**Project kick-off: bobbin for an ETD39 transformer**

Our transformer customers need an insulating coil bobbin for mains-fed switch-mode transformers. They wind it, solder the wire ends to its terminals, fit two ferrite core halves and solder the unit into a circuit board. It is a cheap part: 500,000 a year, bought on price.

**It must fit**
- ETD39/20/13 core halves, each 20 mm long. Centre leg 12.8 mm at most; window 29.3 mm across and 28.4 mm long over the pair; back 40 x 12.8 mm. The ferrite faces must meet.
- The customer's core clips, 12.6 mm wide, which must reach the core's back.
- A 1.6 mm board with two rows of eight 1.6 mm holes, pitch 5.08 mm, rows 30.48 mm apart. Terminals must come through by at least 2 mm.

**Room on the board**
- 52 mm along the terminal columns (across the two rows), 50 mm along the rows, 40 mm high.

**Winding**
- At least 160 mm² of winding cross-section.
- Every lead-out passes two 1 mm enamelled wires side by side, without scraping them.
- The wire pulls with up to 12 N on whatever anchors it.
- Each terminal has at least 4 mm of length for wire wraps, clear of the board.
- The winder must be able to tell the two ends apart.

**Electrical and thermal**
- 400 V working voltage, 100 kHz, 3 A a terminal.
- At least 8 mm of creepage from any bare terminal to the core. The winder adds tape and margins between the windings.
- 115 °C in service; plastics to UL 94 V-0.
- After wire soldering, each terminal still bears a 10 N pull.

The transformer is never repaired, only unsoldered and replaced. Processes and suppliers are open.

# The design

## What the core and the board leave free

The core fixes the spool from inside and outside, and the board fixes sixteen terminal positions. My freedom is in how the two are joined. Four loads matter: 12 N of wire pull, 10 N of pull on a terminal after soldering, the force of fitting the terminals, and heat.

Positions below are from the middle of the tube: X along it, Z toward the board.

| Choice | Taken | Alternative | Why it loses |
|---|---|---|---|
| Tube direction | parallel to the board | upright | The core pair is 2 x 20 = 40 mm long, so any stand-off breaks the 40 mm height limit |
| Terminal seat | raised blocks | holes straight into the shelf over the core | The shelf's top is only 1.8 mm from the core room; creepage must be 8 mm |
| Terminal fixing | pressed in after moulding | moulded in | Sixteen pins to load and locate in every shot slow the mould |
| Terminal section | square | round | A round pin can turn in its hole while wire is wrapped on it |

## A spool inside the ferrite window

The bore is 13.1 mm at its middle and 13.2 mm at the mouths, for a leg of 12.8 mm at most. A 0.5 mm chamfer leads the leg in. The flanges are 29 mm across in a 29.3 mm window, and the spool is 28.1 mm long in 28.4 mm, so the ferrite meets before the plastic is squeezed.

Walls decide the copper space. A 15 mm tube leaves a wall of 0.90 to 0.95 mm. The flanges are 1.15 mm thick at the tube and 0.9 mm at the rim. That gives 25.8 x 7 = 180 mm² for winding. Walls of 2 mm throughout would leave 24.1 x 5.95 = 143 mm², below the target.

## Holding the core and leaving room for its clips

At each end, two shelves and two side walls surround the core's back. The opening is 40.4 x 13.4 mm and widens slightly outward. The shelves stop the core turning, and a 12.6 mm clip passes between them. The side walls end at X = 17.8 mm while the core's back reaches 20 mm, so the back stays exposed.

Four ramped lugs stand 0.8 mm proud of the side walls and can catch a snap-on part.

## Terminals far from ferrite

Each terminal sits in its own block, whose top is at Z = 16.5 mm. The core room ends at 6.7 mm, so any path from bare metal to the core drops at least 9.8 mm. The blind hole's floor is at 10.6 mm, with 3.9 mm of solid plastic below it.

Between the blocks, fourteen slots run down to the shelf, seven a row. They are 2.24 mm wide at the floor, just enough for two 1 mm wires, which take up to 2.19 mm with heavy enamel. Ten of them also cut through the flange rims. The slot edges on the wound side have a 0.25 mm radius and the blocks 0.4 mm. An 8 mm notch opposite the terminals gives another way out. Gussets brace the flange on both sides of it, and one of them runs on to the shelf's edge to mark the pin 1 end. A lead that turns aside here bends over the notch's outer edges and the gussets, and sharp edges would scrape it, so these have the 0.25 mm radius too.

Bare neighbouring pins are 5.08 - 0.8 = 4.28 mm apart. A layer of 1 mm wire bent round the corners of both leaves about 5.08 - 1.1 - 2 = 2 mm. Whether neighbours may carry 400 V between them at that distance has to be worked out from the transformer's safety standard.

## Taking the wire's pull before it reaches the pin

Two round posts stand out from each block, so a lead can take an S-shaped path without crossing itself. They are 3.5 mm apart between centres, which leaves a gap of about 1.8 mm.

The longer post is the worse case. With 12 N at its tip, the stress where the root fillet ends is 12 x 3.3 / (π x 1.68³ / 32) = 85 MPa. I estimate a peak of 115 MPa in the fillet, against a strength of 120 to 135 MPa. That margin is thin, and the strength is for room temperature. At 115 °C about half is left, so a post that still carried 12 N in service would break. The pull that remains there has to be worked out; if it is too high, the posts must be shortened, the longer one first. A thicker post would be stronger but would narrow the gap for the wire.

## A square pin in a nearly round hole

The pin is 0.8 mm square and 1.1 mm over its corners. The hole is 1.0 mm round with four flats 0.8 mm apart, so each corner bites 0.05 mm and the flats take side load and twist. The pin goes in 5.9 mm, and about 5.2 mm of that grips at full section.

Contact is 4 x 0.186 x 5.2 = 3.9 mm². At 130 MPa and a friction of 0.2 this holds about 100 N. If soldering relaxes two thirds of it, about 33 N remains. Both are estimates to be tested.

The current density is 3 / 0.64 = 4.7 A/mm². At about 2.6 mΩ, a pin loses 3² x 0.0026 = 0.02 W.

## Standing clear of the board

Four feet end at Z = 21.3 mm, 4.8 mm beyond the blocks. That is the room for wire wraps. The pins end at 25.6 mm, so they reach 4.3 mm past the feet and 2.7 mm through the board.

The feet stand on corner walls outside the pin rows, where they block no slot. A thin web ties each wall to the end block. The shelves and walls end at X = 22.8 mm, beyond the longest post's tip at 20.9 mm, and so shield the posts at the corners.

## Materials and processes at half a million a year

| Piece | Count | Material | Process |
|---|---|---|---|
| Body | 1 | PBT, 30% glass, V-0, black | injection moulding |
| Pin | 16 | phosphor bronze, tin-plated | cold heading from reeled wire |

Phenolic resin would stand soldering better, but it is brittle for thin posts and pressed pins. This PBT grade is good for 130 °C.

The mould's two halves part at the tube's axis and form its outside, the slots and the pin holes. Two opposed slides meet in the bore and form the cradles and posts. This makes the body one piece without undercuts. Most walls have 0.5° of draft. The bore's 0.1 mm tolerance leaves it only 0.2°, and the pin holes have none because they must grip. The gate goes on a pin shelf, away from the wire, so the far end has to fill through the thin tube. A filling study must show that it does before the mould is cut.

Eight million pins a year call for a part without scrap. Wire is bought plated, cut, pushed through a square die and pointed at both ends. The pin then needs no sorting end for end. Only this wire and the resin are bought in; core, clips, winding wire and tape are the customer's.

## Order of assembly

1. Mould the body, trim the gate and gauge the bore.
2. Lay it in a nest with the holes upward and the shelves supported.
3. Press in one row of eight pins until they meet the hole floors.
4. Press in the second row.
5. Check pitch, height and grip.

## Check against the brief

| Target | Verdict |
|---|---|
| Core fit | met: 0.3 mm on the leg, in the window's diameter and in its length; over 0.3 mm round the back |
| Clip access | met: 13.4 mm for 12.6 mm |
| Board pattern | met: 2 x 8 at 5.08 mm, rows 30.48 mm apart; 1.1 mm over the corners in 1.6 mm holes |
| 2 mm through the board | met: 2.7 mm |
| 52 x 50 x 40 mm | met: 45.6 x 44 x 34.9 mm |
| Winding section 160 mm² | met: 180 mm² |
| Two 1 mm wires a lead-out | met at nominal size only: 2.24 mm at the narrowest for up to 2.19 mm of wire; to be gauged on the first mouldings, and the blocks made slimmer if the slots come out narrow |
| No scraped wire | to be tested at the notches and at the slots: the edges of both are rounded, and at the notches the outer edges and those of the gussets have the same 0.25 mm radius as the wound side; mould flash must be kept off both |
| 4 mm for wraps | met: 4.8 mm |
| Ends told apart | met: one long rib |
| 12 N wire pull | to be tested: thin margin at the longer post's root when cold; the pull left at 115 °C to be worked out |
| 10 N pin pull after soldering | to be tested: about 33 N estimated |
| 3 A at 400 V, 100 kHz | to be tested in a wound transformer; the distance between neighbouring pins to be checked against its safety standard |
| Creepage 8 mm | met: at least 9.8 mm |
| 115 °C, V-0 | 115 °C met by the resin grade, good for 130 °C; V-0 to be confirmed for walls of 0.9 mm |
| 500,000 a year | process suits it; capacity to be tested |
| Unsoldered and replaced | met: only the 16 soldered pins hold it to the board |
| Low price | not costed: prices for mould, resin, wire and pressing are needed |

Three other weak spots remain:
- **Splitting at the pin holes.** The pins' corners keep the wall round each hole in tension. They should crush the plastic locally and relieve it, but only pressing trials will show.
- **Temperature class.** At 130 °C, the resin rules out a 155 °C class F transformer.
- **Bare pin ends.** The cut tips carry no tin, so the joint relies on the plated sides.

design.py (build123d, millimetres) builds the pieces and their assembly, and ends with product, the parts list, where each made piece names the folder of its shop programs. Its other words: joins: how the copies of a body hold; order: each copy with the way it comes from, and how far; part_of: the larger machine; yearly: how many are made in a year; spec: the ratings, loads, sizes and flows of such a product; tools: tool points with their payload.

FILE: design.py
from math import hypot, radians, sqrt, tan

from build123d import *


# The body's origin is the middle of the tube: X runs along it, Z toward the pin tips.
DRAFT = 0.5
EDGE_R = 0.25  # on the edges that the wire passes

# Spool, for an ETD39/20/13 core: centre leg 12.8, window 29.3 x 28.4
BORE_D = 13.1  # at the middle
BORE_MOUTH_D = 13.2  # all the draft that the ETD39 bore of 13.1 +0.1 allows
BORE_LEAD = 0.5  # chamfer for the centre leg and the mandrel
TUBE_D = 15
FLANGE_D = 29
SPOOL_L = 28.1
WINDING_L = 25.8
FLANGE_CONE = 2  # the flanges thin toward their rims
ROOT_R = 0.4
NOTCH_W = 8  # lead-out notch opposite the pins
TIP_R = 0.8

# Cradles, for the back of an ETD39/20/13 core: 40 x 12.8
CRADLE_W = 40.4
CRADLE_H = 13.4
CRADLE_LEAD = 0.3  # chamfer on shelves and side walls
FRAME_X = 13.5
SIDE_X = 17.8
FRAME_W = 42.4
SHELF_Z = 8.5
SHELF_TAPER = 0.3
STEP_X = 16  # shelves and corner walls have their full width from here outward
STEP_R = 0.5  # their blend into the side walls
END_X = 22.8
BODY_W = 44
LUG_H = 6.4
LUG_L = 2.2  # with its root in the wall
LUG_LAND = 0.4

# Corner walls and standoff feet
WALL_Z = 15.2
WALL_R = 0.6
WEB_T = 1
SHOULDER_X = 18.5
SHOULDER = 2
FOOT_Z = 21.3
FOOT_TAPER = 0.1
FOOT_LEAN = 3  # of the outer side, above the wall

# Gussets beside the notches; one runs on to the shelf's edge and marks the pin 1 end
GUSSET_Y = 5.7
GUSSET_T = 1
GUSSET_Z = 11.7
GUSSET_L = 4  # the three sloped ones

# Pins and their blocks, on the 2.54 circuit board grid
PINS_A_ROW = 8
PITCH = 5.08
ROW_GAP = 30.48
PIN_W = 0.8
PIN_D = 1.1  # over the corners
PIN_L = 15  # both ends alike
POINT_L = 0.5
POINT_D = 0.5
PIN_TIP_Z = 25.6
HOLE_D = 1  # +-0.02: tight on the pin's corners all the way down; four flats at PIN_W take side loads
MOUTH_D = 1.4  # 90 degree lead-in
BLOCK_L = 3.3
BLOCK_W = 2.7
BLOCK_H = 9  # with its root in the shelf
BLOCK_Z = 16.5
BLOCK_R = 0.4
POST_D = 1.5
POST_ROOT_D = 1.75
POST_R = 0.4  # root fillet
POSTS = ((14.7, 20.9), (11.2, 19.8))  # Z, and X of the tip

SLOPE = tan(radians(DRAFT))
ROW = [(i - (PINS_A_ROW - 1) / 2) * PITCH for i in range(PINS_A_ROW)]
PIN_Z = PIN_TIP_Z - PIN_L
AXIS_HEIGHT = sqrt((FLANGE_D / 2 - TIP_R) ** 2 - (NOTCH_W / 2 + TIP_R) ** 2) + TIP_R
ON_BASE = (Align.CENTER, Align.MIN)


def drafted(sketch, plane, length, angle=DRAFT, both=False):
    """The sketch extruded from its plane, its sides leaning in along the plane's normal."""
    with BuildPart() as prism:
        extrude(sketch, amount=length, dir=plane.z_dir, both=both)
        draft(prism.faces().filter_by(plane, reverse=True), plane, angle)
    return prism.part


def edges_at(builder, points):
    """The edge nearest to each point."""
    return [builder.edges().sort_by_distance(point)[0] for point in points]


def half_spool():
    """Half the tube and one flange, with its notch and wire slots."""
    rim_x = WINDING_L / 2 + (FLANGE_D - TUBE_D) / 2 * tan(radians(FLANGE_CONE))
    with BuildPart() as spool:
        with BuildSketch() as section:
            Polygon((0, BORE_D / 2), (SPOOL_L / 2, BORE_MOUTH_D / 2), (SPOOL_L / 2, FLANGE_D / 2),
                    (rim_x, FLANGE_D / 2), (WINDING_L / 2, TUBE_D / 2), (0, TUBE_D / 2), align=None)
            chamfer(section.vertices().sort_by_distance((SPOOL_L / 2, BORE_MOUTH_D / 2))[0], BORE_LEAD)
            fillet(section.vertices().sort_by_distance((WINDING_L / 2, TUBE_D / 2))[0], ROOT_R)
        revolve(axis=Axis.X)
        with BuildSketch(Plane.YZ) as outline:
            Circle(FLANGE_D / 2)
            with Locations((0, -SHELF_Z)):
                Trapezoid(NOTCH_W, FLANGE_D / 2 - SHELF_Z, 90 + DRAFT, rotation=180, align=ON_BASE, mode=Mode.SUBTRACT)
            fillet(outline.vertices().group_by(Axis.Y)[0], TIP_R)
            with Locations((0, BLOCK_Z)), GridLocations(PITCH, 0, PINS_A_ROW - 1, 1):
                Trapezoid(PITCH - BLOCK_W, BLOCK_Z - SHELF_Z, 90 - DRAFT, rotation=180, align=ON_BASE, mode=Mode.SUBTRACT)
            # beyond the last slots that cross it, the rim ends level with their floors
            with Locations((ROW[1], SHELF_Z), (ROW[-2], SHELF_Z)):
                Rectangle(PITCH, BLOCK_H, align=ON_BASE, mode=Mode.SUBTRACT)
        extrude(amount=SPOOL_L, mode=Mode.INTERSECT)
        cheek = spool.faces().sort_by_distance((WINDING_L / 2, (TUBE_D + FLANGE_D) / 4, 0))[0]
        fillet([e for e in cheek.edges() if all(hypot(v.Y, v.Z) >= SHELF_Z for v in e.vertices())], EDGE_R)
        # outer edges beside the notch; they end at a groove, which the shelf fills
        with Locations((SPOOL_L / 2, 0, -SHELF_Z)):
            Box(3 * EDGE_R, FLANGE_D, (SHELF_Z - CRADLE_H / 2) / 2, align=(Align.CENTER, *ON_BASE), mode=Mode.SUBTRACT)
        fillet([e for e in spool.edges().group_by(Axis.X)[-1] if e.center().Z < -SHELF_Z - EDGE_R], EDGE_R)
    return spool.part


def core_room():
    """The room for the core's back, which widens outward."""
    with BuildSketch(Plane.YZ.offset(STEP_X)) as window:
        Rectangle(CRADLE_W, CRADLE_H)
    return drafted(window.sketch, Plane.YZ.offset(STEP_X), END_X - STEP_X, -DRAFT, both=True)


def cradle():
    """Two shelves and two side walls round the core, with corner walls, feet and lugs."""
    step, web = Plane.YZ.offset(STEP_X), Plane.YZ.offset(FRAME_X + WEB_T)
    side_y, foot_x, bay_h = FRAME_W / 2, SHOULDER_X + SHOULDER, PIN_TIP_Z - SHELF_Z
    with BuildPart() as frame:
        # side walls
        with BuildSketch(Plane.YZ):
            Polygon((0, -SHELF_Z), (side_y - SHELF_Z * SLOPE, -SHELF_Z), (side_y, 0),
                    (side_y - WALL_Z * SLOPE, WALL_Z), (0, WALL_Z), align=None)
            mirror(about=Plane.YZ)
        extrude(amount=SIDE_X)
        # lugs
        with BuildSketch():
            Polygon((FRAME_X, CRADLE_W / 2), (FRAME_X + LUG_L, CRADLE_W / 2),
                    (FRAME_X + LUG_LAND, BODY_W / 2), (FRAME_X, BODY_W / 2), align=None)
            mirror(about=Plane.XZ)
        extrude(amount=LUG_H / 2, both=True, taper=DRAFT)
        # shelves
        with BuildSketch(step, mode=Mode.PRIVATE) as shelves:
            Polygon((0, -FOOT_Z), (BODY_W / 2, -FOOT_Z), (BODY_W / 2, WALL_Z),
                    (BODY_W / 2 - (PIN_TIP_Z - WALL_Z) * tan(radians(FOOT_LEAN)), PIN_TIP_Z), (0, PIN_TIP_Z), align=None)
            mirror(about=Plane.YZ)
            Rectangle(BODY_W, CRADLE_H, mode=Mode.SUBTRACT)
        add([drafted(shelf, step, END_X - STEP_X) for shelf in shelves.sketch.faces()])
        add(core_room(), mode=Mode.SUBTRACT)
        # bay for the pin blocks, between the corner walls
        with BuildSketch(web, mode=Mode.PRIVATE) as bay:
            with Locations((0, PIN_TIP_Z)):
                Trapezoid(CRADLE_W + 2 * bay_h * SLOPE, bay_h, 90 - DRAFT, rotation=180, align=ON_BASE)
            fillet(bay.vertices().group_by(Axis.Y)[0], WALL_R)
        add(drafted(bay.sketch, web, END_X, -DRAFT), mode=Mode.SUBTRACT)
        with Locations((FRAME_X, 0, SHELF_Z)):
            Box(2 * WEB_T, ROW[-1] - ROW[0], WALL_Z, align=(Align.CENTER, *ON_BASE), mode=Mode.SUBTRACT)
        # side outline, with the feet
        with BuildSketch(Plane.XZ):
            Polygon((FRAME_X, 0), (FRAME_X + SHELF_Z * SLOPE, -SHELF_Z), (SPOOL_L / 2, -SHELF_Z),
                    (END_X, SHELF_TAPER - SHELF_Z), (END_X, WALL_Z), (END_X - FOOT_TAPER, FOOT_Z),
                    (foot_x + FOOT_TAPER, FOOT_Z), (foot_x, WALL_Z + SHOULDER),
                    (SHOULDER_X, WALL_Z), (FRAME_X + WALL_Z * SLOPE, WALL_Z), align=None)
        extrude(amount=BODY_W, both=True, mode=Mode.INTERSECT)
        # slot floors, blends and lead-ins
        fillet(edges_at(frame, [(FRAME_X, 0, SHELF_Z)]), BLOCK_R)
        blends = ((STEP_X, (CRADLE_H / 2 + SHELF_Z) / 2), ((STEP_X + SIDE_X) / 2, CRADLE_H / 2))
        fillet(edges_at(frame, [(x, y, up * z) for x, z in blends for y in (-side_y, side_y) for up in (-1, 1)]), STEP_R)
        mouth = [p for side in (-1, 1) for p in ((END_X, 0, side * CRADLE_H / 2), (SIDE_X, side * CRADLE_W / 2, 0))]
        chamfer(edges_at(frame, mouth), CRADLE_LEAD)
    return frame.part


def pin_block():
    """One block with its pin hole and two tie posts."""
    top = Plane.XY.offset(BLOCK_Z)
    with BuildPart() as block:
        with BuildSketch(top, mode=Mode.PRIVATE) as plan, Locations((FRAME_X + BLOCK_Z * SLOPE + BLOCK_L / 2, 0)):
            Rectangle(BLOCK_L, BLOCK_W)
        add(drafted(plan.sketch, top, -BLOCK_H))
        fillet(block.edges() - block.edges().group_by(Axis.Z)[0], BLOCK_R)
        for z, tip_x in POSTS:
            length = tip_x - STEP_X
            with Locations(Plane.YZ.offset(STEP_X + length / 2)), Locations((0, z)):
                Cone(POST_ROOT_D / 2, POST_D / 2, length)
            root, *_, tip = block.edges(Select.LAST).sort_by(Axis.X)
            fillet(tip, EDGE_R)
            fillet(root, POST_R)
        with BuildSketch(top), Locations((ROW_GAP / 2, 0)):
            Circle(HOLE_D / 2)
            Rectangle(PIN_W, PIN_W, mode=Mode.INTERSECT)
        extrude(amount=PIN_Z - BLOCK_Z, mode=Mode.SUBTRACT)
        with Locations((ROW_GAP / 2, 0, BLOCK_Z)):
            Cone(0, MOUTH_D / 2, MOUTH_D / 2, align=(Align.CENTER, Align.CENTER, Align.MAX), mode=Mode.SUBTRACT)
    return block.part


def gusset():
    """One sloped rib from the flange to the shelf."""
    with BuildPart() as rib:
        with BuildSketch(Plane.XZ), Locations((SPOOL_L / 2, -GUSSET_Z)):
            Polygon((0, 0), (GUSSET_L, GUSSET_L), (0, GUSSET_L), align=None)
        extrude(amount=GUSSET_T / 2, both=True)
        draft(rib.faces().filter_by(Axis.Y), Plane.YZ.offset(SPOOL_L / 2), DRAFT)
        slope = [(SPOOL_L / 2 + GUSSET_L / 2, y, GUSSET_L / 2 - GUSSET_Z) for y in (-GUSSET_T / 2, GUSSET_T / 2)]
        fillet(edges_at(rib, slope), EDGE_R)
    return rib.part


def make_body():
    end = Plane.YZ.offset(-END_X)
    with BuildPart() as body:
        add([half_spool(), cradle()])
        block, brace = pin_block(), gusset()
        with Locations([(0, y) for y in ROW]):
            add(block)
        with Locations((0, -GUSSET_Y), (0, GUSSET_Y)):
            add(brace)
        mirror(about=Plane.YZ)
        # pin 1 rib
        with BuildSketch(end, mode=Mode.PRIVATE) as rib, Locations((-GUSSET_Y, -GUSSET_Z)):
            Rectangle(GUSSET_T, GUSSET_L, align=ON_BASE)
        marker = drafted(rib.sketch, end, END_X - SPOOL_L / 2, -DRAFT)
        bare = [e for e in marker.edges() if e.center().X < -SPOOL_L / 2 - EDGE_R and e.center().Z < -SHELF_Z]
        add(marker.fillet(EDGE_R, bare))
    return body.part


def pin_profile():
    """Radius and height over the pin's corners, from point to point."""
    end = [(0, 0), (POINT_D / 2, 0), (PIN_D / 2, POINT_L)]
    return end + [(r, PIN_L - z) for r, z in reversed(end)]


def make_pin():
    with BuildPart() as pin:
        with BuildSketch(Plane.XZ):
            Polygon(*pin_profile(), align=None)
        revolve(axis=Axis.Z)
        Box(PIN_W, PIN_W, PIN_L, align=(Align.CENTER, *ON_BASE), mode=Mode.INTERSECT)
    return pin.part


if __name__ == "__main__":
    body, pin = make_body(), make_pin()
    assembly = Compound(children=[
        Location((0, 0, AXIS_HEIGHT)) * body,  # Body-1
        *[Location((side * ROW_GAP / 2, -side * y, AXIS_HEIGHT + PIN_Z)) * pin for side in (-1, 1) for y in ROW],  # Pin
    ])

PINS = [f"Pin-{i + 1}" for i in range(2 * PINS_A_ROW)]
product = {
    "name": "ETD39 horizontal coil former, 16 pins",
    "yearly": 500000,
    "part_of": "switch-mode transformer",
    "pieces": {
        "Body": {"folder": "body", "material": "PBT-GF30 V0", "finish": "black plastic"},
        "Pin": {"folder": "pin", "material": "phosphor bronze", "finish": "tin"},
    },
    "joins": [[name, "Body-1", "press"] for name in PINS],
    "order": [
        {"put": ["Body-1"]},
        {"put": PINS[:PINS_A_ROW], "from": [0, 0, 1], "travel": PIN_L},
        {"put": PINS[PINS_A_ROW:], "from": [0, 0, 1], "travel": PIN_L},
    ],
    "spec": {
        "size": [2 * END_X, BODY_W, round(AXIS_HEIGHT + PIN_TIP_Z, 1)],
        "grams": 12,
        "mates": [["Body-1", "ETD bobbin 39"], ["Pin-1", "circuit board, 2 x 8 pins at 5.08 x 30.48"]],
        "swap": {"pull": [0, 0, -1], "grip": "Body-1", "release": "unsolder", "live": False, "tools": True},
        "volts": 400, "amps": 3, "hz": 100000,  # of the winding that it carries; amps a pin
        "loads": [
            {"on": "Pin-1", "newtons": 10, "way": [0, 0, 1]},  # pull on a pin
            {"on": "Body-1", "newtons": 12, "way": [0, 0, 1], "at": [POSTS[0][1] - EDGE_R, ROW[1], AXIS_HEIGHT + POSTS[0][0]]},  # wire at a post's tip
        ],
    },
}
